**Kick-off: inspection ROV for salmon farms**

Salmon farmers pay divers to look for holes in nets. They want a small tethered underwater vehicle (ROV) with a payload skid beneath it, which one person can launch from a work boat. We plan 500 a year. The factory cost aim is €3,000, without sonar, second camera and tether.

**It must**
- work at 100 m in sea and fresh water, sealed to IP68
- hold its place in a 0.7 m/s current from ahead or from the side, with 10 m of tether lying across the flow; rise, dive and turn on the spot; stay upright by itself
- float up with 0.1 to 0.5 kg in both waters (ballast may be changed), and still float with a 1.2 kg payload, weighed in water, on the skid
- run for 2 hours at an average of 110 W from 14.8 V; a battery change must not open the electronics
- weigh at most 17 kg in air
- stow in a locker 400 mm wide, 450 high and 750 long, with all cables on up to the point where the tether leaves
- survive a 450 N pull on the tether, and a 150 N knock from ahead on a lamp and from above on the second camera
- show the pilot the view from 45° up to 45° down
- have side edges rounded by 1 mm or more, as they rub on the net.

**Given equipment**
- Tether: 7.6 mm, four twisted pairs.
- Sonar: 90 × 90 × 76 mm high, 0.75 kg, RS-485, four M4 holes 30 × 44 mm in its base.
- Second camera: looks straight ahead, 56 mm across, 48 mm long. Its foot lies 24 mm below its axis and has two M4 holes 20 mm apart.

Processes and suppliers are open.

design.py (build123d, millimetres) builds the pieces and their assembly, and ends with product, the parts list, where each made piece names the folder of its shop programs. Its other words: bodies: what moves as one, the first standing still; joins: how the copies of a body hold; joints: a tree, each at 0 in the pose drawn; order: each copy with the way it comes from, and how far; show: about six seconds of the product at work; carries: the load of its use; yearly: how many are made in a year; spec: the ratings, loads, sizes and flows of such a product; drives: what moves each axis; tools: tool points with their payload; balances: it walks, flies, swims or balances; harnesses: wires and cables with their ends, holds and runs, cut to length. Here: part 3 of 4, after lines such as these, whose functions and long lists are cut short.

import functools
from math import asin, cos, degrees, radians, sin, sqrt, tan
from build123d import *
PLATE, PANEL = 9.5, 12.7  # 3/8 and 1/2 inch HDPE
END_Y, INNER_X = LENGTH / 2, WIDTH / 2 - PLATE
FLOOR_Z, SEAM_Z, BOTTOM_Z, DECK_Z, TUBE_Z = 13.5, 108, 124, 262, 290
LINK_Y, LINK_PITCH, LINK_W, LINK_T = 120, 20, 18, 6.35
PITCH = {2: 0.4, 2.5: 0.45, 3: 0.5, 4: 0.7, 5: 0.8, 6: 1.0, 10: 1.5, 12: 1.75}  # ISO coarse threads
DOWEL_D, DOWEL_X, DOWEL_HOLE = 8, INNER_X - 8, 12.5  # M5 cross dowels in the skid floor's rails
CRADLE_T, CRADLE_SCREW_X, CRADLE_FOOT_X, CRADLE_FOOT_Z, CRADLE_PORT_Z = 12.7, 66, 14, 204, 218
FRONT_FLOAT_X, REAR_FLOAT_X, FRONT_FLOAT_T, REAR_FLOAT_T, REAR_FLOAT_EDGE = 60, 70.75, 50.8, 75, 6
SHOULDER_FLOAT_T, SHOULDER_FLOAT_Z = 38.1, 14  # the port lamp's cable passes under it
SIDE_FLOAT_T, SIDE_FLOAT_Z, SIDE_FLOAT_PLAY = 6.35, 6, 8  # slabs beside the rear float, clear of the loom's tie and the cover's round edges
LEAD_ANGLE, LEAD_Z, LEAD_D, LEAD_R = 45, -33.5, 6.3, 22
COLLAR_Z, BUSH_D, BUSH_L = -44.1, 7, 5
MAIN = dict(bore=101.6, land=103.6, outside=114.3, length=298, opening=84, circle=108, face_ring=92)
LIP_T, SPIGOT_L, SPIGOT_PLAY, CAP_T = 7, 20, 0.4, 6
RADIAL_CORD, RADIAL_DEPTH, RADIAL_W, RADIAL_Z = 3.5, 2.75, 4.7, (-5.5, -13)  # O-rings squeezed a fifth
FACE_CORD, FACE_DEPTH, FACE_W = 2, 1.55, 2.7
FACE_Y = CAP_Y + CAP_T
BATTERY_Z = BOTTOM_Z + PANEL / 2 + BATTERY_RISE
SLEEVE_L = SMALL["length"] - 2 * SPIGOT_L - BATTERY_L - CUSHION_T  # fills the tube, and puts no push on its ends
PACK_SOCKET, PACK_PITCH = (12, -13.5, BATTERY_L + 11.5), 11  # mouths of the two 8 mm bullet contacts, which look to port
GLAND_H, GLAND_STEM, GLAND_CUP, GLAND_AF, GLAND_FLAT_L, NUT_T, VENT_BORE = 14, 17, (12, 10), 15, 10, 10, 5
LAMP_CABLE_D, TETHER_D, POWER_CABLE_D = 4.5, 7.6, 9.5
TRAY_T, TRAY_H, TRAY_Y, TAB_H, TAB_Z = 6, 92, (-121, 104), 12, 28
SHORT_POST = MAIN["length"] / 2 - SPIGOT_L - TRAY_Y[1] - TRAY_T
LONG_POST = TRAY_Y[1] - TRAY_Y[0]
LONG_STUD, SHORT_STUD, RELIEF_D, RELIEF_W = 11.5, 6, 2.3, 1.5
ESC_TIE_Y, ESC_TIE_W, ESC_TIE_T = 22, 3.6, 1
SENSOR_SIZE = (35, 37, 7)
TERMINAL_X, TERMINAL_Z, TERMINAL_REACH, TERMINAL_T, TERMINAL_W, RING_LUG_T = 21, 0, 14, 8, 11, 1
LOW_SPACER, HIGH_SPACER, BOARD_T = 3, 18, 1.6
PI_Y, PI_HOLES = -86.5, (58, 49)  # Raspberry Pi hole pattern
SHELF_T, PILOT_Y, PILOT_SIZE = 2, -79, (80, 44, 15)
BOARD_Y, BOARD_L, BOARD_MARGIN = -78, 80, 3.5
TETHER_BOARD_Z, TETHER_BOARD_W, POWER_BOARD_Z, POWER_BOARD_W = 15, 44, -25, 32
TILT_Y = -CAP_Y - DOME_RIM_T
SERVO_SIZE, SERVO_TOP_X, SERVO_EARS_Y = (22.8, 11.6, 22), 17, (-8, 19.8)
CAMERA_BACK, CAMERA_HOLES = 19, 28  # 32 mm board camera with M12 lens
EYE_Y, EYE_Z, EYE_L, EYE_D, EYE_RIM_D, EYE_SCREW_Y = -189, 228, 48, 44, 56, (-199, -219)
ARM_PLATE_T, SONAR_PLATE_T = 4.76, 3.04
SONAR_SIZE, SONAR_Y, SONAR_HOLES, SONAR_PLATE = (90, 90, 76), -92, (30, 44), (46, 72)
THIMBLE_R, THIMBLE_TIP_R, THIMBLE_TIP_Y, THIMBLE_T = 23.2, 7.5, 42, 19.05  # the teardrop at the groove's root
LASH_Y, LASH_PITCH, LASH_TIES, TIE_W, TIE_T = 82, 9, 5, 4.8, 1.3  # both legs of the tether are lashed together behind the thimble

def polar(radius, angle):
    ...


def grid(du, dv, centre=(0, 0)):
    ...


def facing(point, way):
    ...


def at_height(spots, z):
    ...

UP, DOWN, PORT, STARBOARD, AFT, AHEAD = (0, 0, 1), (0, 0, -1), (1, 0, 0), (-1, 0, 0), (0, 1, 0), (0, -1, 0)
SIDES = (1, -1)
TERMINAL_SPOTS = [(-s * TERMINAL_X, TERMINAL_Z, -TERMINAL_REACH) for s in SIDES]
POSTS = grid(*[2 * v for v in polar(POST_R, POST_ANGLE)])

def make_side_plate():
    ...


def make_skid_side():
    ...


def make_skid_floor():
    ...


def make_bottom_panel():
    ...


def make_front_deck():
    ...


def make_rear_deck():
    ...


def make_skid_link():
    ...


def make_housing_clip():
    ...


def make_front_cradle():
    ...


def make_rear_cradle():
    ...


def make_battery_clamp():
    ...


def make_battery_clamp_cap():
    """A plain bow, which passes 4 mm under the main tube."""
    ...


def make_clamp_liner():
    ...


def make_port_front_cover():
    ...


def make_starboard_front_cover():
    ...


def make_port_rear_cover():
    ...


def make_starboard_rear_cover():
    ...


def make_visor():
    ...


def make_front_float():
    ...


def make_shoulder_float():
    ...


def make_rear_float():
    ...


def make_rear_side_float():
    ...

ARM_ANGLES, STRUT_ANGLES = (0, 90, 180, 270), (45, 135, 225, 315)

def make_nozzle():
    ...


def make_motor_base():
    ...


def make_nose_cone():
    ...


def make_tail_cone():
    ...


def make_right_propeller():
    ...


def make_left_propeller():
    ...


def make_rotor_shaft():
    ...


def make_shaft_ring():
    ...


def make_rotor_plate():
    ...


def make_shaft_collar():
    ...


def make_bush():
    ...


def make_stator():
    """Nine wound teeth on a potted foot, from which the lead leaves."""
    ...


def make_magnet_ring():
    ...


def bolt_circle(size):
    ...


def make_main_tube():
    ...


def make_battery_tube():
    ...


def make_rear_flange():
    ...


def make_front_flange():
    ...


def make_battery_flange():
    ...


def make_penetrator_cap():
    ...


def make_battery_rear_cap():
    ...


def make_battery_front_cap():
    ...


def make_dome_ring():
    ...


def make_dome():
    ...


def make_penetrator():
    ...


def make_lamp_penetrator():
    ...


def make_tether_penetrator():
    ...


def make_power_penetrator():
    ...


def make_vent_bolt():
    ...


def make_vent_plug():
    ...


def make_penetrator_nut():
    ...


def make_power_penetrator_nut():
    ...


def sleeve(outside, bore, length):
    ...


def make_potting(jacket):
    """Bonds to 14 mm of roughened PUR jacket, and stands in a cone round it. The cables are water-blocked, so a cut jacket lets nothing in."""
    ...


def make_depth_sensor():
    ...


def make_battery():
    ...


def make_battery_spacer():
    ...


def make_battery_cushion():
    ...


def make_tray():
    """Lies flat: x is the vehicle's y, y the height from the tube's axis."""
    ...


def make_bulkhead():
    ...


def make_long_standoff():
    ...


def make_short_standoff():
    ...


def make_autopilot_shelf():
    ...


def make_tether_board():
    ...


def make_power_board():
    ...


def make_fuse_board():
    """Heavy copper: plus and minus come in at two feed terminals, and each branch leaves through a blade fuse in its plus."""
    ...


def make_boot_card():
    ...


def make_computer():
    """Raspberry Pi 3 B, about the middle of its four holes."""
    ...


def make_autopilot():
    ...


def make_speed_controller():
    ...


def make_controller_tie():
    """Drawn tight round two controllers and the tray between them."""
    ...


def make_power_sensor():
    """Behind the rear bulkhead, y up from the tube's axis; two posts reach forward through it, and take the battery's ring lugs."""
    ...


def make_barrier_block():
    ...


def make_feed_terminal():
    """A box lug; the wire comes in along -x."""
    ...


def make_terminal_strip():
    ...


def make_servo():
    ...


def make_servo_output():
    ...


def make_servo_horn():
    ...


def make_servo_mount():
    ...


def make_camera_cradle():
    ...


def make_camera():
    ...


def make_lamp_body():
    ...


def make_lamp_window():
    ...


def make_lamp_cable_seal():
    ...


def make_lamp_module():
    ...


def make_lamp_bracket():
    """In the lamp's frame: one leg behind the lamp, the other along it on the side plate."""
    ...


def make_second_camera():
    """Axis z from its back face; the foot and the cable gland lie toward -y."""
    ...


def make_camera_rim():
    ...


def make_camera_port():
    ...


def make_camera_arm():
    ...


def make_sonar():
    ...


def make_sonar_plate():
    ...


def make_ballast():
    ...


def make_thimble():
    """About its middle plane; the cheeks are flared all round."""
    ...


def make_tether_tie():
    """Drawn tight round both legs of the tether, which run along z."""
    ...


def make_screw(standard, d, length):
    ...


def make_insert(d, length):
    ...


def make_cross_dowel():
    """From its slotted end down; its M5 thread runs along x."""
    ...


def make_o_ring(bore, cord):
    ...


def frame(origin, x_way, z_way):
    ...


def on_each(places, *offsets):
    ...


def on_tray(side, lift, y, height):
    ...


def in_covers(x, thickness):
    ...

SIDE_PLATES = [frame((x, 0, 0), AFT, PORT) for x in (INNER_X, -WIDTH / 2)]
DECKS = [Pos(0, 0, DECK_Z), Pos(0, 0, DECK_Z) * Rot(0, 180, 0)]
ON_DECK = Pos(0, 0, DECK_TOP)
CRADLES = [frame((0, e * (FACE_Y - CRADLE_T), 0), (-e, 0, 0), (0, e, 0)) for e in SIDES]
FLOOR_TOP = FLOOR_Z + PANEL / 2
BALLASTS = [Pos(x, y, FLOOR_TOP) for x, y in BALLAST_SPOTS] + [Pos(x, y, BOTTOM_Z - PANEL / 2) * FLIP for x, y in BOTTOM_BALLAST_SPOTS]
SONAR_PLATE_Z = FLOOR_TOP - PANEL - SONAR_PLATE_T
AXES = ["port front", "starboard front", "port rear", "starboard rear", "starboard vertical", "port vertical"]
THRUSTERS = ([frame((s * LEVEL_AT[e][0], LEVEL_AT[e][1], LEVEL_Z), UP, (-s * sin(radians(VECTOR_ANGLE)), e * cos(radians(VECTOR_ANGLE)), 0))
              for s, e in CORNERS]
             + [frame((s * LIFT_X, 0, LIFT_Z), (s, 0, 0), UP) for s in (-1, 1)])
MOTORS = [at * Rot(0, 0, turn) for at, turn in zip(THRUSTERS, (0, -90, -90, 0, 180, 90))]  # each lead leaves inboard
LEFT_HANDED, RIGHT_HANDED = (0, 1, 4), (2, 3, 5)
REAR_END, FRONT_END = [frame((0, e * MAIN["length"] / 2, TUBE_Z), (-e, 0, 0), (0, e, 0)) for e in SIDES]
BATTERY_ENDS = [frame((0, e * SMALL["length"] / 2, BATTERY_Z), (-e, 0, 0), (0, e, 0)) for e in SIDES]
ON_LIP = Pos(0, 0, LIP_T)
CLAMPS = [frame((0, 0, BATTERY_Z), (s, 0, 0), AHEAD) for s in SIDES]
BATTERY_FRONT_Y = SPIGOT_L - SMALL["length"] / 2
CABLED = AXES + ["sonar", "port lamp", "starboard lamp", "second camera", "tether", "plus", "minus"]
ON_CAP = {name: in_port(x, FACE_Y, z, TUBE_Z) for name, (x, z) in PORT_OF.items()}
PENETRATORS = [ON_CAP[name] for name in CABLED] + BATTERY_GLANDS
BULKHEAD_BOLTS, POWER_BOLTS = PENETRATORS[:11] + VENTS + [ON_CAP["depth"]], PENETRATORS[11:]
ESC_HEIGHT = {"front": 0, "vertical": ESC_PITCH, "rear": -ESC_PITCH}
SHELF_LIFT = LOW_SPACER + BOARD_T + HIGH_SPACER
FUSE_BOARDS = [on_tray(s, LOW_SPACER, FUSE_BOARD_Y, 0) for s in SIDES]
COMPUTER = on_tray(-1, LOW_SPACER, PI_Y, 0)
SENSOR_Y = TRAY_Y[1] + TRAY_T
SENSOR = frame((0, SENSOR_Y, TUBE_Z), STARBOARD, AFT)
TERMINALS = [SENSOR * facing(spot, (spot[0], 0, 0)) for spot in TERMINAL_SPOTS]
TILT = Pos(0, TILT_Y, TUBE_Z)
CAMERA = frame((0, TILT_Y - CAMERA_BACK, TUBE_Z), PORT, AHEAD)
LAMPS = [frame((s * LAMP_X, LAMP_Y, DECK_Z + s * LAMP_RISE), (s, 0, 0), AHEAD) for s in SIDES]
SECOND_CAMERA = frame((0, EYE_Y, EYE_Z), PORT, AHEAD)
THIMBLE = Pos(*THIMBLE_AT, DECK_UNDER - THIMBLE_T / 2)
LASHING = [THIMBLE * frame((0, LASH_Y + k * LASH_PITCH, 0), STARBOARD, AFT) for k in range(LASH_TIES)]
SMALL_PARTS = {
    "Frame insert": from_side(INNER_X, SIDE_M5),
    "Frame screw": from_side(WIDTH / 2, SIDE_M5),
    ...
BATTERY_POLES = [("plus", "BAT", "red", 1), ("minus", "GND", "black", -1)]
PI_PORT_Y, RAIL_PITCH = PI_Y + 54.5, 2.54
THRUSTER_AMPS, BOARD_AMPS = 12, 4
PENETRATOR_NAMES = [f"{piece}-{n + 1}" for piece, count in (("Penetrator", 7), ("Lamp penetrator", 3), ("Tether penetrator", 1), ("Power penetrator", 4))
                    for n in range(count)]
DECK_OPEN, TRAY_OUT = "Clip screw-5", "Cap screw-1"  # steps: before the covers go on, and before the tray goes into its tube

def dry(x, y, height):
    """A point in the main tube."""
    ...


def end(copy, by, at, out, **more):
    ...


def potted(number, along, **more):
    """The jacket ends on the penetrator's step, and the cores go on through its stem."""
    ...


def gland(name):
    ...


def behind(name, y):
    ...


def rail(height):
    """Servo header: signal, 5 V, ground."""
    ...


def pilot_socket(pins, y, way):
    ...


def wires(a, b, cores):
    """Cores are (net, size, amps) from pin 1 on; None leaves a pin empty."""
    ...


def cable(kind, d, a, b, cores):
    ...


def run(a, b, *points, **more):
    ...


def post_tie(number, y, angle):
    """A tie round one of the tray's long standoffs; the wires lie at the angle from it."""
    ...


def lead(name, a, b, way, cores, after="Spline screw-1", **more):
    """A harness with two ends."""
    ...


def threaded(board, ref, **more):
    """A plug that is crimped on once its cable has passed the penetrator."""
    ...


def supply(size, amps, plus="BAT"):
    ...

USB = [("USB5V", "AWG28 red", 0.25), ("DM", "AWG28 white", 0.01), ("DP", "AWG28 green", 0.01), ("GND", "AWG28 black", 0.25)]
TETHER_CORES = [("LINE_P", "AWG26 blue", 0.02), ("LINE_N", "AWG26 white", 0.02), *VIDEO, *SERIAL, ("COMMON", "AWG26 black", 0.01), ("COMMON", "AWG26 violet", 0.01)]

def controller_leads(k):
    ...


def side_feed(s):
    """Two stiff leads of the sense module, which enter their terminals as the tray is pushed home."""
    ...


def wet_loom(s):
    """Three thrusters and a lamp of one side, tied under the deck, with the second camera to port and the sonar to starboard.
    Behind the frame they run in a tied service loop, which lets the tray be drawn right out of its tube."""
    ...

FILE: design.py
def power_cable():
    """One PUR-jacketed cable for each pole. In the battery tube they lie in a coil, which lets the rear end come off and the plugs be pulled."""
    amps, (x, height, along) = len(AXES) * THRUSTER_AMPS + BOARD_AMPS, PACK_SOCKET
    low = lambda x, y, z: [x, y, BATTERY_Z + z]
    coils = {"plus": [low(24, 62, 6), low(4, 64, 27), low(-24, 74, 12), low(-23, 84, -13), low(-2, 85, -23), low(14, 92, -13), low(16.5, 104, -9.5)],
             "minus": [low(23, 73, 6), low(6, 76, 27), low(-15, 82, 17), low(-17, 90, -4), low(-16.5, 104, -9.5)]}
    ends, runs, cables, cores = {}, [], [], []
    for k, (pole, net, colour, s) in enumerate(BATTERY_POLES):
        plug, lower, upper, lug = f"{pole} plug", f"battery {pole} gland", f"{pole} gland", f"{pole} lug"
        ends |= {plug: end("Battery-1", "bullet", low(-x, BATTERY_FRONT_Y + along - s * PACK_PITCH / 2, height), PORT,
                           keyed="pin on plus, socket on minus", fitted_in_place=True, amps=150, mm2=16),
                 lower: potted(len(CABLED) + k + 1, AFT), upper: gland(pole),
                 lug: end("Power sensor-1", "ring M5", TERMINALS[k].position, (0, 3, -1), row=(s, 0, 0), fitted_in_place=True, mm2=16, after=TRAY_OUT)}
        runs += [run(plug, lower, *coils[pole]), run(lower, upper, [s * 16, 180, 174], [s * 13, 228, 224], behind(pole, 186)),
                 run(upper, lug, behind(pole, 142))]
        cables.append({"kind": "1x16 water-blocked black PUR cable with silicone core", "d": POWER_CABLE_D, "from": lower, "to": upper,
                       "cores": [[net, "1", "1", colour, amps]]})
        cores += [[net, f"{a}.1", f"{b}.1", f"16 mm2 {colour} silicone", amps] for a, b in ((plug, lower), (upper, lug))]
    return {"name": "power cable", "after": "Clip screw-1", "ends": ends, "runs": runs, "cables": cables, "wires": cores}


def lashed(tie, leg):
    """One leg of the tether in one of its ties: 1 comes from the penetrator, -1 goes to the surface."""
    return {"by": f"Tether tie-{tie}", "at": (LASHING[tie - 1] * Pos(-leg * TETHER_D / 2, 0, 0)).position, "along": (0, -leg, 0)}


PILOT_PLUS, PILOT_MINUS = supply("AWG26", 0.2, "PILOT5V")
# Pixhawk power socket: 5 V, 5 V, current, voltage, ground, ground
SENSE_CORES = [PILOT_PLUS, PILOT_PLUS, ("AMPS", "AWG28 white", 0.01), ("VOLTS", "AWG28 yellow", 0.01), PILOT_MINUS, PILOT_MINUS]
# The lashing passes half of a 450 N pull from leg to leg: five ties at 100 N press PUR on PUR with 1 kN, which holds 300 N at a wet friction of 0.3.
WRAP = [(THIMBLE * Pos(*polar(THIMBLE_R + TETHER_D / 2, angle))).position for angle in range(20, -201, -44)]
HARNESSES = [
    *[harness for k in range(6) for harness in controller_leads(k)],
    side_feed(1), side_feed(-1),
    lead("board feed", {"board": "Fuse board-1", "ref": "J4", "out": AHEAD, "keyed": "interchangeable"}, {"board": "Power board-1", "ref": "J1"},
         [dry(13, 36, -32), dry(14, 12, -33), dry(24, -10, -30), dry(36, -34, -16)], supply("AWG18 silicone", BOARD_AMPS, "BOARDS>BAT")),
    lead("tether board feed", {"board": "Power board-1", "ref": "J2"}, {"board": "Tether board-1", "ref": "J1"}, [dry(28, -88, -10)], supply("AWG22", 1.2, "VBAT")),
    lead("computer feed", {"board": "Power board-1", "ref": "J3"}, end("Computer-1", "Dupont 2", dry(-10.1, PI_Y - 20, -25.7), STARBOARD, row=AFT),
         [dry(24, -96, -31), dry(15, -86, -36), dry(12, -70, -43), dry(11, -45, -43), dry(0, -28, -42), dry(-18, -40, -36), post_tie(1, -72, 140), dry(-33, -97, -31)],
         supply("AWG24", 1.2, "+5V")),
    lead("rail feed", {"board": "Power board-1", "ref": "J4"}, rail(-3.5 * RAIL_PITCH),
         [dry(26, -80, -25), dry(26, -40, -22), dry(12, -24, -10), dry(0, -21, -8), dry(-26, -17, -9)],
         [("LAMP", "AWG26 yellow", 0.01), *supply("AWG26", 0.4, "+5V")]),
    lead("sense lead", end("Power sensor-1", "JST GH 6", dry(-8, SENSOR_Y + SENSOR_SIZE[2] / 2, -SENSOR_SIZE[1] / 2), DOWN, row=PORT), pilot_socket(6, -72, -1),
         [dry(-16, 113, -30), dry(-30, 100, -27), dry(-38, 55, -22), post_tie(1, 8, 140), dry(-33, -58, -33)],
         SENSE_CORES, cover="twisted"),
    lead("depth lead", end("Depth sensor-1", "lead", behind("depth", FACE_Y - GLAND_STEM), AHEAD), pilot_socket(4, -52, 1),
         [dry(-11, 106, 39), post_tie(2, 45, 0), dry(-18, 5, 35), dry(-28, -28, 32)],
         [("I2C5V", "AWG28 red", 0.01), ("SCL", "AWG28 green", 0.01), ("SDA", "AWG28 white", 0.01), ("GND", "AWG28 black", 0.01)],
         after="@rear cap", cover="twisted"),
    lead("autopilot USB", end("Computer-1", "USB-A", dry(-20, PI_PORT_Y, -19), AFT, row=UP, exit=STARBOARD), pilot_socket(4, -52, -1),
         [dry(-32, -20, -26), dry(-32, -44, -32)], USB, cover="twisted"),
    lead("servo lead", end("Servo-1", "lead", dry(SERVO_TOP_X - SERVO_SIZE[2], TILT_Y + 14, 0), STARBOARD), rail(3.5 * RAIL_PITCH),
         [dry(-15, -136, 8), dry(-15, -123, 24), dry(-16, -108, 32), post_tie(2, -85, -70), dry(-24, -40, 31), dry(-33, -17, 22)],
         [("TILT", "AWG28 orange", 0.01), ("+5V", "AWG28 red", 0.4), ("GND", "AWG28 brown", 0.4)], cover="twisted"),
    {"name": "Ethernet", "after": "Spline screw-1",
     "ends": {"computer": end("Computer-1", "RJ45", dry(-14.5, PI_PORT_Y, 17.75), AFT, row=UP),
              "modem": {"board": "Tether board-1", "ref": "J5", "out": AFT, "row": UP}},
     "runs": [run("computer", "modem", dry(0, 3, 13))], "cables": [{"kind": "slim Cat6 patch cable", "d": 2.8, "from": "computer", "to": "modem"}]},
    lead("camera USB", end("Computer-1", "USB-A", dry(-11.5, PI_PORT_Y, -19), AFT, row=UP),
         end("Camera-1", "JST GH 4", dry(-16, TILT_Y - CAMERA_BACK - 3.8, 0), STARBOARD, row=UP),
         [dry(-11, 3, -27), dry(-10, -26, -35), dry(-12, -70, -37), post_tie(1, -108, 10), dry(-14, -124, -35), dry(-17, -140, -28),
          dry(-30, -155, -12), dry(-29, -172, -2)], USB, cover="twisted"),
    wet_loom(1), wet_loom(-1),
    power_cable(),
    {"name": "tether", "after": "Clip screw-1",
     "ends": {"tether plug": threaded("Tether board-1", "J4"), "tether gland": gland("tether"),
              "surface": {"by": "open", "at": [-500, -80, 67], "out": [0.7, 0.7, -0.2]}},
     "holds": {"lashing in": lashed(LASH_TIES, 1), "eye in": lashed(1, 1), "eye out": lashed(1, -1), "lashing out": lashed(LASH_TIES, -1),
               "wrap start": {"at": [-102, 360, 140], "along": [-0.3, -0.4, -0.9]}, "sleeve start": {"at": [-182, 305, 58], "along": [-0.7, -0.5, -0.5]},
               "sleeve end": {"at": [-420, 0, 42], "along": [-0.65, -0.72, 0.2]}, "inner tie": post_tie(4, 62, -20) | {"after": TRAY_OUT}},
     "runs": [run("tether plug", "inner tie", dry(41, -42, 0), dry(41, 15, 16), cover="twisted"),
              run("inner tie", "tether gland", dry(20, 110, 29), behind("tether", 140), cover="twisted"),
              run("tether gland", "lashing in", behind("tether", 195), [6, 320, 320], [-16, 385, 308], [-64, 400, 280], [-102, 372, 250]),
              run("lashing in", "eye in"), run("eye in", "eye out", *WRAP), run("eye out", "lashing out"),
              run("lashing out", "wrap start", [-110, 372, 234], [-100, 382, 190]),
              run("wrap start", "sleeve start", cover="blue tape"), run("sleeve start", "sleeve end", [-256, 215, 24], [-340, 100, 19], cover="conduit 10"),
              run("sleeve end", "surface", cover="blue tape")],
     "cables": [cable("4x2x0.14 twisted-pair water-blocked yellow PUR tether cable", TETHER_D, "tether gland", "surface", TETHER_CORES)],
     "wires": wires("tether plug", "tether gland", TETHER_CORES)},
]


# ---- Pieces, joins and order of assembly
def thread(male, size, start, way, length):
    return {"male": male, "d": size, "pitch": PITCH[size], "from": start, "to": Vector(start) + Vector(way) * length}


PIECES = {
    "Side plate": {"folder": "side_plate", "material": "HDPE", "finish": "black plastic"},
    "Skid side": {"folder": "skid_side", "material": "HDPE", "finish": "black plastic"},
    "Skid floor": {"folder": "skid_floor", "material": "HDPE", "finish": "black plastic"},
    "Bottom panel": {"folder": "bottom_panel", "material": "HDPE", "finish": "black plastic"},
    "Front deck": {"folder": "front_deck", "material": "HDPE", "finish": "black plastic"},
    "Rear deck": {"folder": "rear_deck", "material": "HDPE", "finish": "black plastic"},
    "Skid link": {"folder": "skid_link", "material": "aluminium 6061-T6", "finish": "black anodised"},
    "Rear cradle": {"folder": "rear_cradle", "material": "aluminium 6061-T6", "finish": "black anodised"},
    "Front cradle": {"folder": "front_cradle", "material": "aluminium 6061-T6", "finish": "black anodised"},
    "Housing clip": {"folder": "housing_clip", "material": "aluminium 6061-T6", "finish": "black anodised"},
    "Battery clamp": {"folder": "battery_clamp", "material": "aluminium 6061-T6", "finish": "black anodised"},
    "Battery clamp cap": {"folder": "battery_clamp_cap", "material": "aluminium 6061-T6", "finish": "black anodised"},
    "Clamp liner": {"folder": "clamp_liner", "material": "rubber CR", "finish": "black rubber"},
    "Port front cover": {"folder": "port_front_cover", "material": "ASA", "finish": "#7be24a plastic"},
    "Starboard front cover": {"folder": "starboard_front_cover", "material": "ASA", "finish": "#7be24a plastic"},
    "Port rear cover": {"folder": "port_rear_cover", "material": "ASA", "finish": "#7be24a plastic"},
    "Starboard rear cover": {"folder": "starboard_rear_cover", "material": "ASA", "finish": "#7be24a plastic"},
    "Visor": {"folder": "visor", "material": "ASA", "finish": "black plastic"},
    "Front float": {"folder": "front_float", "material": "foam", "finish": "#d9cf9a plastic"},
    "Shoulder float": {"folder": "shoulder_float", "material": "foam", "finish": "#d9cf9a plastic"},
    "Rear float": {"folder": "rear_float", "material": "foam", "finish": "#d9cf9a plastic"},
    "Rear side float": {"folder": "rear_side_float", "material": "foam", "finish": "#d9cf9a plastic"},
    "Nozzle": {"folder": "nozzle", "material": "PC", "finish": "black plastic"},
    "Tail cone": {"folder": "tail_cone", "material": "PC", "finish": "black plastic"},
    "Motor base": {"folder": "motor_base", "material": "PC", "finish": "black plastic"},
    "Nose cone": {"folder": "nose_cone", "material": "PC", "finish": "black plastic"},
    "Left propeller": {"folder": "left_propeller", "material": "PC", "finish": "black plastic"},
    "Right propeller": {"folder": "right_propeller", "material": "PC", "finish": "black plastic"},
    "Rotor shaft": {"folder": "rotor_shaft", "material": "stainless steel 316", "finish": "stainless steel"},
    "Rotor plate": {"folder": "rotor_plate", "material": "aluminium 6061-T6", "finish": "black anodised"},
    "Shaft collar": {"folder": "shaft_collar", "material": "stainless steel 316", "finish": "stainless steel"},
    "Stator": {"bought": "frameless brushless outrunner motor 16 V 25 A 390 W, 9 epoxy-potted teeth, 12 coated magnets", "finish": "#2f7a45 plastic", "material": "electrical steel M270-35A", "grams": 62},
    "Magnet ring": {"bought": "frameless brushless outrunner motor 16 V 25 A 390 W, 9 epoxy-potted teeth, 12 coated magnets", "finish": "dark grey paint", "material": "steel", "grams": 53},
    "Shaft ring": {"bought": "DIN6799 4", "finish": "stainless steel", "material": "stainless steel 316"},
    "Bush": {"bought": "flanged polymer plain bearing 5 x 7 x 5", "finish": "#d8cfa8 plastic", "material": "acetal (POM)", "grams": 0.2},
    "Main tube": {"folder": "main_tube", "material": "acrylic", "finish": "clear"},
    "Battery tube": {"folder": "battery_tube", "material": "acrylic", "finish": "clear"},
    "Rear flange": {"folder": "rear_flange", "material": "aluminium 6061-T6", "finish": "black anodised", "threads": [thread(False, 3, p, UP, 7) for p in at_height(POSTS, -SPIGOT_L) + at_height(bolt_circle(MAIN), 0)]},
    "Front flange": {"folder": "front_flange", "material": "aluminium 6061-T6", "finish": "black anodised"},
    "Battery flange": {"folder": "battery_flange", "material": "aluminium 6061-T6", "finish": "black anodised"},
    "Penetrator cap": {"folder": "penetrator_cap", "material": "aluminium 6061-T6", "finish": "black anodised"},
    "Battery rear cap": {"folder": "battery_rear_cap", "material": "aluminium 6061-T6", "finish": "black anodised"},
    "Battery front cap": {"folder": "battery_front_cap", "material": "aluminium 6061-T6", "finish": "black anodised"},
    "Dome": {"folder": "dome", "material": "PC", "finish": "clear"},
    "Dome ring": {"folder": "dome_ring", "material": "aluminium 6061-T6", "finish": "black anodised"},
    "Penetrator": {"folder": "penetrator", "material": "aluminium 6061-T6", "finish": "#c8322d anodised", "threads": [thread(True, 10, (0, 0, -2), DOWN, GLAND_STEM - 2)]},
    "Lamp penetrator": {"folder": "lamp_penetrator", "material": "aluminium 6061-T6", "finish": "#c8322d anodised", "threads": [thread(True, 10, (0, 0, -2), DOWN, GLAND_STEM - 2)]},
    "Tether penetrator": {"folder": "tether_penetrator", "material": "aluminium 6061-T6", "finish": "#c8322d anodised", "threads": [thread(True, 10, (0, 0, -2), DOWN, GLAND_STEM - 2)]},
    "Power penetrator": {"folder": "power_penetrator", "material": "aluminium 6061-T6", "finish": "#c8322d anodised", "threads": [thread(True, 12, (0, 0, -2), DOWN, GLAND_STEM - 2)]},
    "Penetrator nut": {"folder": "penetrator_nut", "material": "aluminium 6061-T6", "finish": "#c8322d anodised", "threads": [thread(False, 10, (0, 0, 0), UP, NUT_T)]},
    "Power penetrator nut": {"folder": "power_penetrator_nut", "material": "aluminium 6061-T6", "finish": "#c8322d anodised", "threads": [thread(False, 12, (0, 0, 0), UP, NUT_T)]},
    "Vent bolt": {"folder": "vent_bolt", "material": "aluminium 6061-T6", "finish": "#c8322d anodised", "threads": [thread(True, 10, (0, 0, -2), DOWN, GLAND_STEM - 2), thread(False, 6, (0, 0, GLAND_H), DOWN, 12)]},

    "Vent plug": {"folder": "vent_plug", "material": "aluminium 6061-T6", "finish": "#c8322d anodised", "threads": [thread(True, 6, (0, 0, -2), DOWN, 8)]},
    "Thruster potting": {"bought": "marine epoxy potting round a 6.3 mm cable", "finish": "black plastic", "material": "epoxy", "grams": 1.2},
    "Lamp potting": {"bought": "marine epoxy potting round a 4.5 mm cable", "finish": "black plastic", "material": "epoxy", "grams": 1.4},
    "Tether potting": {"bought": "marine epoxy potting round a 7.6 mm cable", "finish": "black plastic", "material": "epoxy", "grams": 1},
    "Power potting": {"bought": "marine epoxy potting round a 9.5 mm cable", "finish": "black plastic", "material": "epoxy", "grams": 0.6},
    "Depth sensor": {"bought": "30 bar depth and temperature sensor, 2.5 to 5.5 V, I2C, M10 bulkhead", "finish": "#c8322d anodised", "material": "aluminium 6061-T6", "grams": 12, "threads": [thread(True, 10, (0, 0, 0), DOWN, GLAND_STEM)]},
    "Battery": {"bought": "lithium-ion battery pack 14.8 V 18 Ah 100 A with protection board, thermistor, 100 A slow fuse, 8 mm bullet contacts and pull strap", "finish": "#1f4fa8 plastic", "material": "PVC", "grams": 1150},
    "Battery spacer": {"folder": "battery_spacer", "material": "PVC", "finish": "dark grey plastic"},
    "Battery cushion": {"folder": "battery_cushion", "material": "foam", "finish": "black rubber"},
    "Tray": {"folder": "tray", "material": "ABS", "finish": "black plastic"},
    "Bulkhead": {"folder": "bulkhead", "material": "ABS", "finish": "black plastic"},
    "Short standoff": {"folder": "short_standoff", "material": "aluminium 6061-T6", "finish": "#2aa7d8 anodised", "threads": [thread(True, 3, (0, 0, -RELIEF_W), DOWN, SHORT_STUD - RELIEF_W), thread(False, 3, (0, 0, SHORT_POST), DOWN, 7)]},
    "Long standoff": {"folder": "long_standoff", "material": "aluminium 6061-T6", "finish": "#2aa7d8 anodised", "threads": [thread(True, 3, (0, 0, -RELIEF_W), DOWN, LONG_STUD - RELIEF_W), thread(False, 3, (0, 0, LONG_POST), DOWN, 7)]},
    "Autopilot shelf": {"folder": "autopilot_shelf", "material": "ABS", "finish": "black plastic"},
    "Tether board": {"folder": "tether_board", "material": "FR4", "finish": "black plastic"},
    "Power board": {"folder": "power_board", "material": "FR4", "finish": "green plastic"},
    "Fuse board": {"folder": "fuse_board", "material": "FR4", "finish": "black plastic"},
    "Computer": {"bought": "Raspberry Pi 3 B computer 5 V 4 W", "finish": "#1d7a3c plastic", "material": "FR4", "grams": 42},
    "Boot card": {"bought": "microSD card 32 GB", "finish": "black plastic", "material": "epoxy", "grams": 0.25},
    "Autopilot": {"bought": "Pixhawk-compatible autopilot 5 V 2 W with gyroscopes, accelerometers and compass", "finish": "dark grey plastic", "material": "ABS", "grams": 38},
    "Speed controller": {"bought": "reversible brushless speed controller 7 to 26 V 30 A with leads", "finish": "#1a8fc0 plastic", "material": "FR4", "grams": 9},
    "Controller tie": {"bought": "nylon cable tie 3.6 wide, 180 N", "finish": "black plastic", "material": "PA6", "grams": 0.4, "flexible": True},
    "Power sensor": {"bought": "voltage and current sense module 26 V 200 A with M5 terminals and 5 V autopilot supply", "finish": "#1a8fc0 plastic", "material": "FR4", "grams": 40, "threads": [thread(False, 5, spot, (s, 0, 0), TERMINAL_T) for s, spot in zip(SIDES, TERMINAL_SPOTS)]},
    "Barrier block": {"bought": "barrier terminal block for boards, 6 poles, 9.5 pitch, 30 A a pole", "finish": "black plastic", "material": "PBT-GF30 V0", "grams": 20},
    "Feed terminal": {"bought": "tinned box lug terminal for boards, 100 A, wires to 16 mm2", "finish": "zinc steel", "material": "brass C360", "grams": 11},
    "Terminal strip": {"bought": "screw terminal strip, 9 poles, 30 A", "finish": "white plastic", "material": "PA6 V0", "grams": 20},
    "Servo mount": {"folder": "servo_mount", "material": "PA12", "finish": "black plastic"},
    "Camera cradle": {"folder": "camera_cradle", "material": "PA12", "finish": "black plastic"},
    "Servo": {"bought": "metal-geared micro servo 5 V 0.13 N m", "finish": "blue plastic", "material": "ABS", "grams": 9},
    "Servo output": {"bought": "metal-geared micro servo 5 V 0.13 N m", "finish": "brass", "material": "brass C360", "grams": 1, "threads": [thread(False, 2, (SERVO_TOP_X + 3.5, 0, 0), STARBOARD, 6)]},
    "Servo horn": {"bought": "two-arm nylon horn for a 15-tooth spline", "finish": "white plastic", "material": "PA6", "grams": 0.3},
    "Camera": {"bought": "1080p USB board camera 5 V 1 W with 110 degree lens", "finish": "#16306e plastic", "material": "FR4", "grams": 14},
    "Lamp body": {"folder": "lamp_body", "material": "aluminium 6061-T6", "finish": "black anodised"},
    "Lamp bracket": {"folder": "lamp_bracket", "material": "aluminium 5052-H32", "finish": "black anodised"},
    "Lamp window": {"folder": "lamp_window", "material": "PC", "finish": "clear"},
    "Lamp cable seal": {"bought": "marine epoxy potting in the lamp round its cable", "finish": "black plastic", "material": "epoxy", "grams": 1},
    "Lamp module": {"bought": "white LED lamp module 1500 lm 15 W with dimming driver and thermal cut-back at 60 C, 10 to 48 V", "finish": "white plastic", "material": "aluminium 6061-T6", "grams": 3},
    "Camera arm": {"folder": "camera_arm", "material": "aluminium 6061-T6", "finish": "black anodised"},
    "Second camera": {"bought": "subsea video camera 9 to 24 V 1.5 W, 300 m", "finish": "black anodised", "material": "aluminium 6061-T6", "grams": 100, "threads": [thread(False, 4, (0, CRADLE_FOOT_Z - EYE_Z, EYE_Y - y), (0, 1, 0), 9) for y in EYE_SCREW_Y]},
    "Camera rim": {"bought": "subsea video camera 9 to 24 V 1.5 W, 300 m", "finish": "stainless steel", "material": "titanium grade 2", "grams": 48},
    "Camera port": {"bought": "subsea video camera 9 to 24 V 1.5 W, 300 m", "finish": "clear", "material": "glass", "grams": 15},
    "Sonar": {"bought": "single-beam sector-scanning sonar 12 to 48 V 10 W, RS-485, 300 m", "finish": "black plastic", "material": "aluminium 6061-T6", "grams": 750, "threads": [thread(False, 4, p, UP, 12) for p in at_height(grid(*SONAR_HOLES), 0)]},
    "Sonar plate": {"folder": "sonar_plate", "material": "aluminium 6061-T6", "finish": "black anodised"},
    "Ballast": {"bought": "coated lead ballast weight 200 g", "finish": "black paint", "material": "lead", "grams": 200},
    "Thimble": {"folder": "thimble", "material": "acetal (POM)", "finish": "black plastic"},
    "Tether tie": {"bought": "nylon cable tie 4.8 wide, 220 N", "finish": "black plastic", "material": "PA6", "grams": 0.5, "flexible": True},
    "Low spacer": {"bought": "nylon spacer 5 x 2.7 x 3", "finish": "black plastic", "material": "PA6", "grams": 0.1},
    "High spacer": {"bought": "nylon spacer 5 x 2.7 x 18", "finish": "black plastic", "material": "PA6", "grams": 0.3},
    "Main radial seal": {"bought": "ORING 97x3.5", "material": "rubber NBR"},
    "Main face seal": {"bought": "ORING 92x2", "material": "rubber NBR"},
    "Battery radial seal": {"bought": "ORING 72x3.5", "material": "rubber NBR"},
    "Battery face seal": {"bought": "ORING 68x2", "material": "rubber NBR"},
    "Penetrator seal": {"bought": "ORING 10x1.5", "material": "rubber NBR"},
    "Power penetrator seal": {"bought": "ORING 12x1.5", "material": "rubber NBR"},
    "Vent seal": {"bought": "ORING 6x1.5", "material": "rubber NBR"},
    "Lamp seal": {"bought": "ORING 22x1.5", "material": "rubber NBR"},
    "Frame insert": {"bought": "INSERT M5x8"},
    "Nozzle insert": {"bought": "INSERT M3x6"},
    "Frame screw": {"bought": "ISO7380 M5x16", "finish": "stainless steel", "material": "stainless steel 316"},
    "Floor screw": {"bought": "ISO7380 M5x20", "finish": "stainless steel", "material": "stainless steel 316"},
    "Cross dowel": {"bought": "slotted cross dowel M5, 8 x 12.7", "finish": "stainless steel", "material": "stainless steel 316", "grams": 3.7, "threads": [thread(False, 5, (-DOWEL_D / 2, 0, -PANEL / 2), PORT, DOWEL_D)]},
    "Link screw": {"bought": "ISO7380 M5x16", "finish": "stainless steel", "material": "stainless steel 316"},
    "Ballast screw": {"bought": "ISO7380 M5x16", "finish": "stainless steel", "material": "stainless steel 316"},
    "Cradle screw": {"bought": "ISO7380 M4x20", "finish": "stainless steel", "material": "stainless steel 316"},
    "Clamp foot screw": {"bought": "ISO7380 M4x20", "finish": "stainless steel", "material": "stainless steel 316"},
    "Sonar screw": {"bought": "ISO7380 M4x25", "finish": "stainless steel", "material": "stainless steel 316"},
    "Camera arm screw": {"bought": "ISO7380 M4x12", "finish": "stainless steel", "material": "stainless steel 316"},
    "Clamp screw": {"bought": "ISO4762 M3x12", "finish": "stainless steel", "material": "stainless steel 316"},
    "Cap screw": {"bought": "ISO4762 M3x12", "finish": "stainless steel", "material": "stainless steel 316"},
    "Bracket screw": {"bought": "ISO4762 M3x14", "finish": "stainless steel", "material": "stainless steel 316"},
    "Clip screw": {"bought": "ISO4762 M3x14", "finish": "stainless steel", "material": "stainless steel 316"},
    "Vertical thruster screw": {"bought": "ISO4762 M3x14", "finish": "stainless steel", "material": "stainless steel 316"},
    "Level thruster screw": {"bought": "ISO4762 M3x18", "finish": "stainless steel", "material": "stainless steel 316"},
    "Thimble screw": {"bought": "ISO7380 M6x30", "finish": "stainless steel", "material": "stainless steel 316"},
    "Propeller screw": {"bought": "ISO7380 M3x6", "finish": "stainless steel", "material": "stainless steel 316"},
    "Lamp screw": {"bought": "ISO7380 M3x8", "finish": "stainless steel", "material": "stainless steel 316"},
    "Bulkhead screw": {"bought": "ISO7380 M3x10", "finish": "stainless steel", "material": "stainless steel 316"},
    "Mount screw": {"bought": "ISO7380 M3x10", "finish": "stainless steel", "material": "stainless steel 316"},
    "Set screw": {"bought": "ISO4026 M3x3", "finish": "stainless steel", "material": "stainless steel 316"},
    "Board screw": {"bought": "ISO4762 M2.5x10", "finish": "stainless steel", "material": "stainless steel 316"},
    "Stack screw": {"bought": "ISO4762 M2.5x30", "finish": "stainless steel", "material": "stainless steel 316"},
    "Sensor screw": {"bought": "ISO4762 M3x12", "finish": "stainless steel", "material": "stainless steel 316"},
    "Terminal screw": {"bought": "ISO7380 M5x8", "finish": "stainless steel", "material": "stainless steel 316"},
    "Window washer": {"bought": "ISO7089 M2", "finish": "stainless steel", "material": "stainless steel 316"},
    "Cradle washer": {"bought": "stainless steel washer 12 x 4.3 x 1", "finish": "stainless steel", "material": "stainless steel 316", "grams": 0.8},
    "Window screw": {"bought": "ISO4762 M2x10", "finish": "stainless steel", "material": "stainless steel 316"},
    "Spline screw": {"bought": "ISO4762 M2x6", "finish": "stainless steel", "material": "stainless steel 316"},
    "Cover screw": {"bought": "TAPPING 2.9x25", "finish": "stainless steel", "material": "stainless steel 316"},
    "Nose screw": {"bought": "TAPPING 2.9x9.5", "finish": "stainless steel", "material": "stainless steel 316"},
    "Visor screw": {"bought": "TAPPING 2.9x9.5", "finish": "stainless steel", "material": "stainless steel 316"},
    "Servo screw": {"bought": "TAPPING 2.2x6.5", "finish": "stainless steel", "material": "stainless steel 316"},
    "Horn screw": {"bought": "TAPPING 2.2x6.5", "finish": "stainless steel", "material": "stainless steel 316"},
    "Camera screw": {"bought": "TAPPING 2.2x6.5", "finish": "stainless steel", "material": "stainless steel 316"},
    "Arm screw": {"bought": "WOOD 2.5x8", "finish": "stainless steel", "material": "stainless steel 316"},
}


def named(piece, numbers):
    return [f"{piece}-{n}" for n in numbers]


def share(k, count):
    """The numbers of the copies that belong to the k-th unit."""
    return range(k * count + 1, (k + 1) * count + 1)


def z_way(place):
    return Plane(place).z_dir


def put(names, way=None, travel=40):
    names = [names] if isinstance(names, str) else names
    return {"put": names} if way is None else {"put": names, "from": way, "travel": travel}


def fit(piece, numbers=None, travel=20):
    """Steps for small parts: those that come the same way go in together."""
    ways = {}
    for n in numbers or range(1, len(SMALL_PARTS[piece]) + 1):
        ways.setdefault(tuple(round(v, 6) + 0 for v in z_way(SMALL_PARTS[piece][n - 1])), []).append(f"{piece}-{n}")
    return [put(names, way, travel) for way, names in ways.items()]


def group(name, *steps):
    return {"group": name, "steps": list(steps)}


PROPELLERS = dict(zip(LEFT_HANDED + RIGHT_HANDED, named("Left propeller", (1, 2, 3)) + named("Right propeller", (1, 2, 3))))
INSERTS_OF = {"Rear deck-1": (1, 2), "Front deck-1": (3, 4), "Rear deck-2": (7, 8), "Front deck-2": (9, 10), "Bottom panel-1": (5, 6, 11, 12)}
POTTING_NAMES = named("Thruster potting", range(1, 8)) + named("Lamp potting", (1, 2, 3)) + ["Tether potting-1"] + named("Power potting", range(1, 5))
BOLT_NAMES = [f"@{name}" for name in PENETRATOR_NAMES[:11]] + named("Vent bolt", (1, 2)) + ["Depth sensor-1"]
FLOAT_OF = {"Port front cover-1": "Front float-1", "Starboard front cover-1": "Front float-2",
            "Port rear cover-1": "Rear float-1", "Starboard rear cover-1": "Rear float-2"}
SHOULDER_OF = {f"Front float-{n}": f"Shoulder float-{n}" for n in (1, 2)}


def rotor_body(k):
    return [PROPELLERS[k], *named("Propeller screw", share(k, 2)),
            *[f"{piece}-{k + 1}" for piece in ("Rotor shaft", "Rotor plate", "Magnet ring", "Shaft collar", "Shaft ring", "Set screw")]]


def thruster_joins(k):
    n = k + 1
    return [[f"Rotor shaft-{n}", f"Rotor plate-{n}", "press"], [f"Magnet ring-{n}", f"Rotor plate-{n}", "glue"],
            [f"Stator-{n}", f"Motor base-{n}", "glue"], [f"Tail cone-{n}", f"Nozzle-{n}", "glue"],
            [f"Shaft ring-{n}", f"Rotor shaft-{n}", "snap"],
            *[[bush, f"Motor base-{n}", "press"] for bush in named("Bush", share(k, 2))],
            *[[insert, f"Nozzle-{n}", "press"] for insert in named("Nozzle insert", share(k, 4))]]  # knurled and melted in


def thruster_steps(k):
    n, tail = k + 1, z_way(THRUSTERS[k])
    return [
        group(f"rotor {n}", put(f"Rotor plate-{n}"), put(f"Rotor shaft-{n}", tail, 55),
              put(f"Shaft ring-{n}", -Plane(THRUSTERS[k]).x_dir, 25), put(f"Magnet ring-{n}", -tail, 55)),
        group(f"nozzle {n}", put(f"Nozzle-{n}"), *fit("Nozzle insert", share(k, 4)), put(f"Tail cone-{n}", tail, 20)),
        group(f"thruster {n}", put(f"Motor base-{n}"), put(f"Stator-{n}", tail), *fit("Bush", share(k, 2)),
              put(f"@rotor {n}", tail, 50), put(f"Shaft collar-{n}", -tail, 15), *fit("Set screw", [n], 8),
              put(PROPELLERS[k], tail), *fit("Propeller screw", share(k, 2)), put(f"Nose cone-{n}", -tail, 15),
              *fit("Nose screw", share(k, 2), 30), put(f"@nozzle {n}", tail, 45), *fit("Arm screw", share(k, 4))),
    ]


def lamp_steps(k):
    """The cable is pushed out through the lamp's mouth, soldered to the module, and drawn back with it before it is potted."""
    n = k + 1
    return group(f"lamp {n}", put(f"Lamp body-{n}"), *fit("Lamp module", [n]), {"put": [f"Lamp cable seal-{n}"], "in_place": "poured"},
                 *fit("Lamp seal", [n]), *fit("Lamp window", [n]), *fit("Window washer", share(k, 6)),
                 *fit("Window screw", share(k, 6)), put(f"Lamp bracket-{n}", AFT), *fit("Lamp screw", share(k, 2)))


def bolt_steps(*numbers):
    """Each bulkhead bolt is held by its flats and its nut is tightened before the next goes in."""
    return [step for n in numbers for step in (*fit("Penetrator seal", [n]), put(BOLT_NAMES[n - 1], AFT), *fit("Penetrator nut", [n]))]


def power_bolt_steps(*numbers):
    return [step for n in numbers for step in (*fit("Power penetrator seal", [n]), put(f"@Power penetrator-{n}", AFT), *fit("Power penetrator nut", [n]))]


def battery_end_steps(k, cap_name, way):
    return [put(f"Battery flange-{k + 1}"), *fit("Battery radial seal", share(k, 2)), *fit("Battery face seal", [k + 1]),
            put(cap_name, way), *fit("Cap screw", [8 + n for n in share(k, 6)])]


JOINS = [
    *[join for k in range(6) for join in thruster_joins(k)],
    *[[insert, panel, "press"] for panel, numbers in INSERTS_OF.items() for insert in named("Frame insert", numbers)],  # melted in
    *[[foam, cover, "glue"] for cover, foam in FLOAT_OF.items()],
    *[[shoulder, foam, "glue"] for foam, shoulder in SHOULDER_OF.items()],
    *[[f"Rear side float-{n}", f"Rear float-{2 - n % 2}", "glue"] for n in range(1, 5)],
    *[[epoxy, bolt, "glue"] for epoxy, bolt in zip(POTTING_NAMES, PENETRATOR_NAMES)],
    *[[part, f"Fuse board-{k + 1}", "solder"] for k in (0, 1) for part in (f"Barrier block-{k + 1}", *named("Feed terminal", share(k, 2)))],
    ["Boot card-1", "Computer-1", "press"],  # the socket's contact springs hold it by friction
    *[[f"{piece}-{n}", f"Lamp body-{n}", "glue"] for n in (1, 2) for piece in ("Lamp module", "Lamp cable seal")],
    ["Clamp liner-1", "Battery clamp-1", "glue"], ["Clamp liner-2", "Battery clamp cap-1", "glue"],
    *[[f"Clamp liner-{n}", "Battery tube-1", "clamp"] for n in (1, 2)],
    # The O-rings lie in grooves under silicone grease, and their friction, with the water's pressure, keeps the battery flanges in
    *[[seal, other, "press"] for k in (0, 1) for seal in named("Battery radial seal", share(k, 2))
      for other in ("Battery tube-1", f"Battery flange-{k + 1}")],
    *[[seal, flange_, "press"] for k, flange_ in enumerate(("Rear flange-1", "Front flange-1")) for seal in named("Main radial seal", share(k, 2))],
    # Controllers and autopilot sit on double-sided foam tape, and peel off
    *[[esc, "Tray-1", "glue"] for esc in named("Speed controller", range(1, 7))],
    ["Autopilot-1", "Autopilot shelf-1", "glue"],
    ["Battery cushion-1", "Battery spacer-1", "glue"],
]
INNER_BOLTS, OUTER_BOLTS, BATTERY_BOLTS = (7, 10, 13), (1, 2, 3, 4, 5, 6, 8, 9, 11, 14), (12,)
# Each penetrator is potted on its cable at the bench, cup up, with the jacket pushed home on its step and tacked there with cyanoacrylate.
# Once cured it is tested under vacuum, and only then goes into its cap.
# The tray is wired behind the vehicle, on the slack of the service loops, where a straight driver reaches every terminal.
# It goes into the tube last, from aft. For a fuse or the boot card: vent plugs out, the battery tube's rear end off and unplugged,
# the two upper rear clip screws out, and the tray is drawn with all cables on. Covers, second camera, dome and tube stay in place.
# Screws that go into metal have a nylon locking patch
ORDER = [
    *[step for k in range(6) for step in thruster_steps(k)],
    lamp_steps(0), lamp_steps(1),
    *[group(bolt, put(bolt), {"put": [epoxy], "in_place": "poured"}) for epoxy, bolt in zip(POTTING_NAMES, PENETRATOR_NAMES)],
    *[group(panel, put(panel), *fit("Frame insert", numbers)) for panel, numbers in INSERTS_OF.items()],
    *[group(foam, put(foam), put(shoulder, way)) for (foam, shoulder), way in zip(SHOULDER_OF.items(), (PORT, STARBOARD))],
    *[group(f"Rear float-{n}", put(f"Rear float-{n}"), put(f"Rear side float-{n}", inner), put(f"Rear side float-{n + 2}", outer))
      for n, inner, outer in ((1, STARBOARD, PORT), (2, PORT, STARBOARD))],
    *[group(cover, put(cover), put(f"@{foam}", DOWN, 115)) for cover, foam in FLOAT_OF.items()],
    group("hood", put("Visor-1"), put("@Port front cover-1", PORT, 60), put("@Starboard front cover-1", STARBOARD, 60), *fit("Visor screw")),
    group("battery stop", put("Battery spacer-1"), put("Battery cushion-1", AHEAD)),
    group("battery front end", *battery_end_steps(1, "Battery front cap-1", AHEAD)),
    group("camera head", put("Camera cradle-1"), put("Servo horn-1", STARBOARD), *fit("Horn screw"), put("Camera-1", AHEAD), *fit("Camera screw")),
    *[group(f"fuse board {k + 1}", put(f"Fuse board-{k + 1}"), *fit("Barrier block", [k + 1]), *fit("Feed terminal", share(k, 2))) for k in (0, 1)],
    group("boards", put("Tray-1"), *fit("Speed controller"), {"put": named("Controller tie", (1, 2, 3)), "in_place": "tied"},
          *fit("Low spacer"), put("@fuse board 1", PORT), put("@fuse board 2", STARBOARD),
          put(["Tether board-1", "Power board-1"], PORT), *fit("Board screw"), put("Computer-1", STARBOARD), *fit("High spacer"),
          *fit("Terminal strip"), put("Autopilot shelf-1", STARBOARD), *fit("Stack screw", travel=40), put("Autopilot-1", STARBOARD)),
    group("rear bulkhead", put("Bulkhead-1"), put("Power sensor-1", AFT), *fit("Sensor screw")),
    group("dome end", put("Front flange-1"), *fit("Main radial seal", (3, 4)), *fit("Main face seal", [2]), put("Dome-1", AHEAD),
          put("Dome ring-1", AHEAD, 55), *fit("Cap screw", range(5, 9))),
    group("main hull", put("Main tube-1"), put("@dome end", AHEAD)),
    group("deck", put("Rear cradle-1"), put(["@Rear deck-1", "@Rear deck-2"], UP), *fit("Cradle screw", (2, 4)),
          put("Thimble-1", DOWN, 70), *fit("Thimble screw", travel=36),
          put(["@thruster 3", "@thruster 4"], DOWN, 70), *fit("Level thruster screw", range(9, 17), 25)),
    group("foredeck", put("Front cradle-1"), put(["@Front deck-1", "@Front deck-2"], UP), *fit("Cradle washer"), *fit("Cradle screw", (1, 3)),
          put(["@thruster 1", "@thruster 2"], DOWN, 70), *fit("Level thruster screw", range(1, 9), 25)),
    group("skid", put("Skid floor-1"), put("Sonar-1", UP), put("Sonar plate-1", DOWN), *fit("Sonar screw", travel=30),
          put(named("Ballast", (1, 2)), UP), *fit("Ballast screw", (1, 2), 25), *fit("Cross dowel"), put("Skid side-1", PORT),
          put("Skid side-2", STARBOARD), *fit("Floor screw", travel=25), put(named("Skid link", range(1, 5)), UP), *fit("Link screw", range(1, 5))),
    group("second camera", put(["Second camera-1", "Camera rim-1", "Camera port-1"]), put("Camera arm-1", DOWN), *fit("Camera arm screw", (3, 4))),

    put("@Bottom panel-1"), put(named("Ballast", (3, 4, 5)), DOWN), *fit("Ballast screw", (3, 4, 5), 25),
    put("Battery clamp-1", UP), *fit("Clamp foot screw", travel=25), put("Clamp liner-1", UP, 60),
    put("Battery tube-1", UP, 60), put("Clamp liner-2", UP, 60), put("Battery clamp cap-1", UP, 60), *fit("Clamp screw"),
    put("@battery front end", AHEAD), put("Side plate-1", PORT), *fit("Frame screw", (5, 6)),
    put("@deck", UP, 230), put("@foredeck", UP, 230), *fit("Frame screw", range(1, 5)),
    put("Side plate-2", STARBOARD), *fit("Frame screw", range(7, 13)),
    put(["@thruster 5", "@thruster 6"], UP, 160), *fit("Vertical thruster screw"),
    put(["@lamp 1", "@lamp 2"], AHEAD, 60), *fit("Bracket screw"),
    put("@skid", DOWN, 90), *fit("Link screw", range(5, 9)),
    put("@main hull", UP, 160), *fit("Housing clip", (3, 4)), *fit("Clip screw", range(5, 9)),
    put("@second camera", AHEAD, 90), *fit("Camera arm screw", (1, 2)),
    put("@hood", UP, 120), put(["@Port rear cover-1", "@Starboard rear cover-1"], UP, 120), *fit("Cover screw", travel=290),

    group("battery cap", put("Battery rear cap-1"), *power_bolt_steps(3, 4), *bolt_steps(*BATTERY_BOLTS)),
    group("battery rear end", *battery_end_steps(0, "@battery cap", AFT)),
    group("rear cap", put("Penetrator cap-1"), *power_bolt_steps(1, 2), *bolt_steps(*INNER_BOLTS, *OUTER_BOLTS)),
    group("electronics", put("Rear flange-1"), *fit("Main radial seal", (1, 2)), *fit("Main face seal", [1]), *fit("Short standoff"),
          put("@rear bulkhead", AHEAD), *fit("Long standoff"), put("@boards", AHEAD, 240),
          put("Bulkhead-2", AHEAD), *fit("Bulkhead screw"), put("Servo mount-1", AHEAD), *fit("Mount screw"),
          put(["Servo-1", "Servo output-1"], PORT), *fit("Servo screw"), {"put": ["@camera head"], "path": [[5, 0, 0], [0, -40, 0]]},
          *fit("Spline screw"), put("@rear cap", AFT), *fit("Cap screw", range(1, 5)), *fit("Terminal screw"),
          {"put": ["Boot card-1"], "path": [[0, -14, 0], [-20, 0, 0], [0, -90, 0]]}),
    put("@electronics", AFT, 370), *fit("Housing clip", (1, 2)), *fit("Clip screw", range(1, 5)),
    {"put": named("Tether tie", range(1, LASH_TIES + 1)), "in_place": "tied"},
    put("Battery-1", AFT, 210), put("@battery stop", AFT, 70), put("@battery rear end", AFT), *fit("Vent seal"), *fit("Vent plug"),
]


def copies(piece, places):
    return [place * piece for place in places]


if __name__ == "__main__":
    assembly = Compound(children=[
        *copies(make_side_plate(), SIDE_PLATES),  # Side plate
        *copies(make_skid_side(), SIDE_PLATES),  # Skid side
        Pos(0, 0, FLOOR_Z) * make_skid_floor(),  # Skid floor-1
        Pos(0, 0, BOTTOM_Z) * make_bottom_panel(),  # Bottom panel-1
        *copies(make_front_deck(), DECKS),  # Front deck
        *copies(make_rear_deck(), DECKS),  # Rear deck
        *copies(make_skid_link(), [frame((s * INNER_X, e * LINK_Y, SEAM_Z), AFT, (-s, 0, 0)) for s in SIDES for e in SIDES]),  # Skid link
        CRADLES[0] * make_rear_cradle(),  # Rear cradle-1
        CRADLES[1] * make_front_cradle(),  # Front cradle-1
        *copies(make_housing_clip(), SMALL_PARTS["Housing clip"]),  # Housing clip
        CLAMPS[0] * make_battery_clamp(),  # Battery clamp-1
        CLAMPS[1] * make_battery_clamp_cap(),  # Battery clamp cap-1
        *copies(make_clamp_liner(), CLAMPS),  # Clamp liner
        ON_DECK * make_port_front_cover(),  # Port front cover-1
        ON_DECK * make_starboard_front_cover(),  # Starboard front cover-1
        ON_DECK * make_port_rear_cover(),  # Port rear cover-1
        ON_DECK * make_starboard_rear_cover(),  # Starboard rear cover-1
        ON_DECK * make_visor(),  # Visor-1
        *copies(make_front_float(), in_covers(FRONT_FLOAT_X, FRONT_FLOAT_T)),  # Front float
        *copies(make_shoulder_float(), in_covers(FRONT_FLOAT_X + FRONT_FLOAT_T, SHOULDER_FLOAT_T)),  # Shoulder float
        *copies(make_rear_float(), in_covers(REAR_FLOAT_X, REAR_FLOAT_T)),  # Rear float
        *copies(make_rear_side_float(), in_covers(REAR_FLOAT_X - SIDE_FLOAT_T, SIDE_FLOAT_T) + in_covers(REAR_FLOAT_X + REAR_FLOAT_T, SIDE_FLOAT_T)),  # Rear side float
        *copies(make_nozzle(), THRUSTERS),  # Nozzle
        *copies(make_tail_cone(), on_each(THRUSTERS, Rot(0, 0, STRUT_ANGLES[0]))),  # Tail cone
        *copies(make_motor_base(), MOTORS),  # Motor base
        *copies(make_nose_cone(), MOTORS),  # Nose cone
        *copies(make_left_propeller(), [THRUSTERS[k] for k in LEFT_HANDED]),  # Left propeller
        *copies(make_right_propeller(), [THRUSTERS[k] for k in RIGHT_HANDED]),  # Right propeller
        *copies(make_rotor_shaft(), THRUSTERS),  # Rotor shaft
        *copies(make_rotor_plate(), THRUSTERS),  # Rotor plate
        *copies(make_shaft_collar(), on_each(THRUSTERS, Pos(0, 0, COLLAR_Z))),  # Shaft collar
        *copies(make_stator(), MOTORS),  # Stator
        *copies(make_magnet_ring(), THRUSTERS),  # Magnet ring
        *copies(make_shaft_ring(), SMALL_PARTS["Shaft ring"]),  # Shaft ring
        *copies(make_bush(), SMALL_PARTS["Bush"]),  # Bush
        facing((0, 0, TUBE_Z), AFT) * make_main_tube(),  # Main tube-1
        facing((0, 0, BATTERY_Z), AFT) * make_battery_tube(),  # Battery tube-1
        REAR_END * make_rear_flange(),  # Rear flange-1
        FRONT_END * make_front_flange(),  # Front flange-1
        *copies(make_battery_flange(), BATTERY_ENDS),  # Battery flange
        REAR_END * ON_LIP * make_penetrator_cap(),  # Penetrator cap-1
        BATTERY_ENDS[0] * ON_LIP * make_battery_rear_cap(),  # Battery rear cap-1
        BATTERY_ENDS[1] * ON_LIP * make_battery_front_cap(),  # Battery front cap-1
        FRONT_END * ON_LIP * make_dome(),  # Dome-1
        FRONT_END * ON_LIP * make_dome_ring(),  # Dome ring-1
        *copies(make_penetrator(), PENETRATORS[:7]),  # Penetrator
        *copies(make_lamp_penetrator(), PENETRATORS[7:10]),  # Lamp penetrator
        PENETRATORS[10] * make_tether_penetrator(),  # Tether penetrator-1
        *copies(make_power_penetrator(), POWER_BOLTS),  # Power penetrator
        *copies(make_penetrator_nut(), SMALL_PARTS["Penetrator nut"]),  # Penetrator nut
        *copies(make_power_penetrator_nut(), SMALL_PARTS["Power penetrator nut"]),  # Power penetrator nut
        *copies(make_vent_bolt(), SMALL_PARTS["Vent bolt"]),  # Vent bolt
        *copies(make_vent_plug(), SMALL_PARTS["Vent plug"]),  # Vent plug
        *copies(make_potting(LEAD_D), PENETRATORS[:7]),  # Thruster potting
        *copies(make_potting(LAMP_CABLE_D), PENETRATORS[7:10]),  # Lamp potting
        PENETRATORS[10] * make_potting(TETHER_D),  # Tether potting-1
        *copies(make_potting(POWER_CABLE_D), POWER_BOLTS),  # Power potting
        ON_CAP["depth"] * make_depth_sensor(),  # Depth sensor-1
        frame((0, BATTERY_FRONT_Y, BATTERY_Z), STARBOARD, AFT) * make_battery(),  # Battery-1
        facing((0, -BATTERY_FRONT_Y, BATTERY_Z), AHEAD) * make_battery_spacer(),  # Battery spacer-1
        facing((0, -BATTERY_FRONT_Y - SLEEVE_L, BATTERY_Z), AHEAD) * make_battery_cushion(),  # Battery cushion-1
        frame((0, 0, TUBE_Z), AFT, PORT) * make_tray(),  # Tray-1
        *copies(make_bulkhead(), [frame((0, y, TUBE_Z), PORT, AFT) for y in (TRAY_Y[1], TRAY_Y[0] - TRAY_T)]),  # Bulkhead
        *copies(make_short_standoff(), SMALL_PARTS["Short standoff"]),  # Short standoff
        *copies(make_long_standoff(), SMALL_PARTS["Long standoff"]),  # Long standoff
        on_tray(-1, SHELF_LIFT, PI_Y, 0) * make_autopilot_shelf(),  # Autopilot shelf-1
        on_tray(1, LOW_SPACER, BOARD_Y, TETHER_BOARD_Z) * make_tether_board(),  # Tether board-1
        on_tray(1, LOW_SPACER, BOARD_Y, POWER_BOARD_Z) * make_power_board(),  # Power board-1
        *copies(make_fuse_board(), FUSE_BOARDS),  # Fuse board
        COMPUTER * make_computer(),  # Computer-1
        COMPUTER * make_boot_card(),  # Boot card-1
        on_tray(-1, SHELF_LIFT + SHELF_T, PILOT_Y, 0) * make_autopilot(),  # Autopilot-1
        *copies(make_speed_controller(), SMALL_PARTS["Speed controller"]),  # Speed controller
        *copies(make_controller_tie(), [frame((0, ESC_TIE_Y, TUBE_Z + z), PORT, AFT) for z in ESC_HEIGHT.values()]),  # Controller tie
        SENSOR * make_power_sensor(),  # Power sensor-1
        *copies(make_barrier_block(), SMALL_PARTS["Barrier block"]),  # Barrier block
        *copies(make_feed_terminal(), SMALL_PARTS["Feed terminal"]),  # Feed terminal
        *copies(make_terminal_strip(), SMALL_PARTS["Terminal strip"]),  # Terminal strip
        TILT * make_servo_mount(),  # Servo mount-1
        TILT * make_camera_cradle(),  # Camera cradle-1
        TILT * make_servo(),  # Servo-1
        TILT * make_servo_output(),  # Servo output-1
        TILT * make_servo_horn(),  # Servo horn-1
        CAMERA * make_camera(),  # Camera-1
        *copies(make_lamp_body(), LAMPS),  # Lamp body
        *copies(make_lamp_bracket(), LAMPS),  # Lamp bracket
        *copies(make_lamp_window(), SMALL_PARTS["Lamp window"]),  # Lamp window
        *copies(make_lamp_cable_seal(), LAMPS),  # Lamp cable seal
        *copies(make_lamp_module(), SMALL_PARTS["Lamp module"]),  # Lamp module
        Pos(0, 0, CRADLE_FOOT_Z - ARM_PLATE_T) * make_camera_arm(),  # Camera arm-1
        SECOND_CAMERA * make_second_camera(),  # Second camera-1
        SECOND_CAMERA * make_camera_rim(),  # Camera rim-1
        SECOND_CAMERA * make_camera_port(),  # Camera port-1
        Pos(0, SONAR_Y, FLOOR_TOP) * make_sonar(),  # Sonar-1
        Pos(0, SONAR_Y, SONAR_PLATE_Z) * make_sonar_plate(),  # Sonar plate-1
        *copies(make_ballast(), BALLASTS),  # Ballast
        THIMBLE * make_thimble(),  # Thimble-1
        *copies(make_tether_tie(), LASHING),  # Tether tie
        *copies(sleeve(5, 2.7, LOW_SPACER), SMALL_PARTS["Low spacer"]),  # Low spacer
        *copies(sleeve(5, 2.7, HIGH_SPACER), SMALL_PARTS["High spacer"]),  # High spacer
        *copies(make_o_ring(97, RADIAL_CORD), SMALL_PARTS["Main radial seal"]),  # Main radial seal
        *copies(make_o_ring(92, FACE_CORD), SMALL_PARTS["Main face seal"]),  # Main face seal
        *copies(make_o_ring(72, RADIAL_CORD), SMALL_PARTS["Battery radial seal"]),  # Battery radial seal
        *copies(make_o_ring(68, FACE_CORD), SMALL_PARTS["Battery face seal"]),  # Battery face seal
        *copies(make_o_ring(10, 1.5), SMALL_PARTS["Penetrator seal"]),  # Penetrator seal
        *copies(make_o_ring(12, 1.5), SMALL_PARTS["Power penetrator seal"]),  # Power penetrator seal
        *copies(make_o_ring(6, 1.5), SMALL_PARTS["Vent seal"]),  # Vent seal
        *copies(make_o_ring(22, 1.5), SMALL_PARTS["Lamp seal"]),  # Lamp seal
        *copies(make_insert(5, 8), SMALL_PARTS["Frame insert"]),  # Frame insert
        *copies(make_insert(3, 6), SMALL_PARTS["Nozzle insert"]),  # Nozzle insert
        *copies(make_screw("ISO7380", 5, 16), SMALL_PARTS["Frame screw"]),  # Frame screw
        *copies(make_cross_dowel(), SMALL_PARTS["Cross dowel"]),  # Cross dowel
        *copies(make_screw("ISO7380", 5, 20), SMALL_PARTS["Floor screw"]),  # Floor screw
        *copies(make_screw("ISO7380", 5, 16), SMALL_PARTS["Link screw"]),  # Link screw
        *copies(make_screw("ISO7380", 5, 16), SMALL_PARTS["Ballast screw"]),  # Ballast screw
        *copies(make_screw("ISO7380", 4, 20), SMALL_PARTS["Cradle screw"]),  # Cradle screw
        *copies(make_screw("ISO7380", 4, 20), SMALL_PARTS["Clamp foot screw"]),  # Clamp foot screw
        *copies(make_screw("ISO7380", 4, 25), SMALL_PARTS["Sonar screw"]),  # Sonar screw
        *copies(make_screw("ISO7380", 4, 12), SMALL_PARTS["Camera arm screw"]),  # Camera arm screw
        *copies(make_screw("ISO4762", 3, 12), SMALL_PARTS["Clamp screw"]),  # Clamp screw
        *copies(make_screw("ISO4762", 3, 12), SMALL_PARTS["Cap screw"]),  # Cap screw
        *copies(make_screw("ISO4762", 3, 14), SMALL_PARTS["Bracket screw"]),  # Bracket screw
        *copies(make_screw("ISO4762", 3, 14), SMALL_PARTS["Clip screw"]),  # Clip screw
        *copies(make_screw("ISO4762", 3, 14), SMALL_PARTS["Vertical thruster screw"]),  # Vertical thruster screw
        *copies(make_screw("ISO4762", 3, 18), SMALL_PARTS["Level thruster screw"]),  # Level thruster screw
        *copies(make_screw("ISO7380", 6, 30), SMALL_PARTS["Thimble screw"]),  # Thimble screw
        *copies(make_screw("ISO7380", 3, 6), SMALL_PARTS["Propeller screw"]),  # Propeller screw
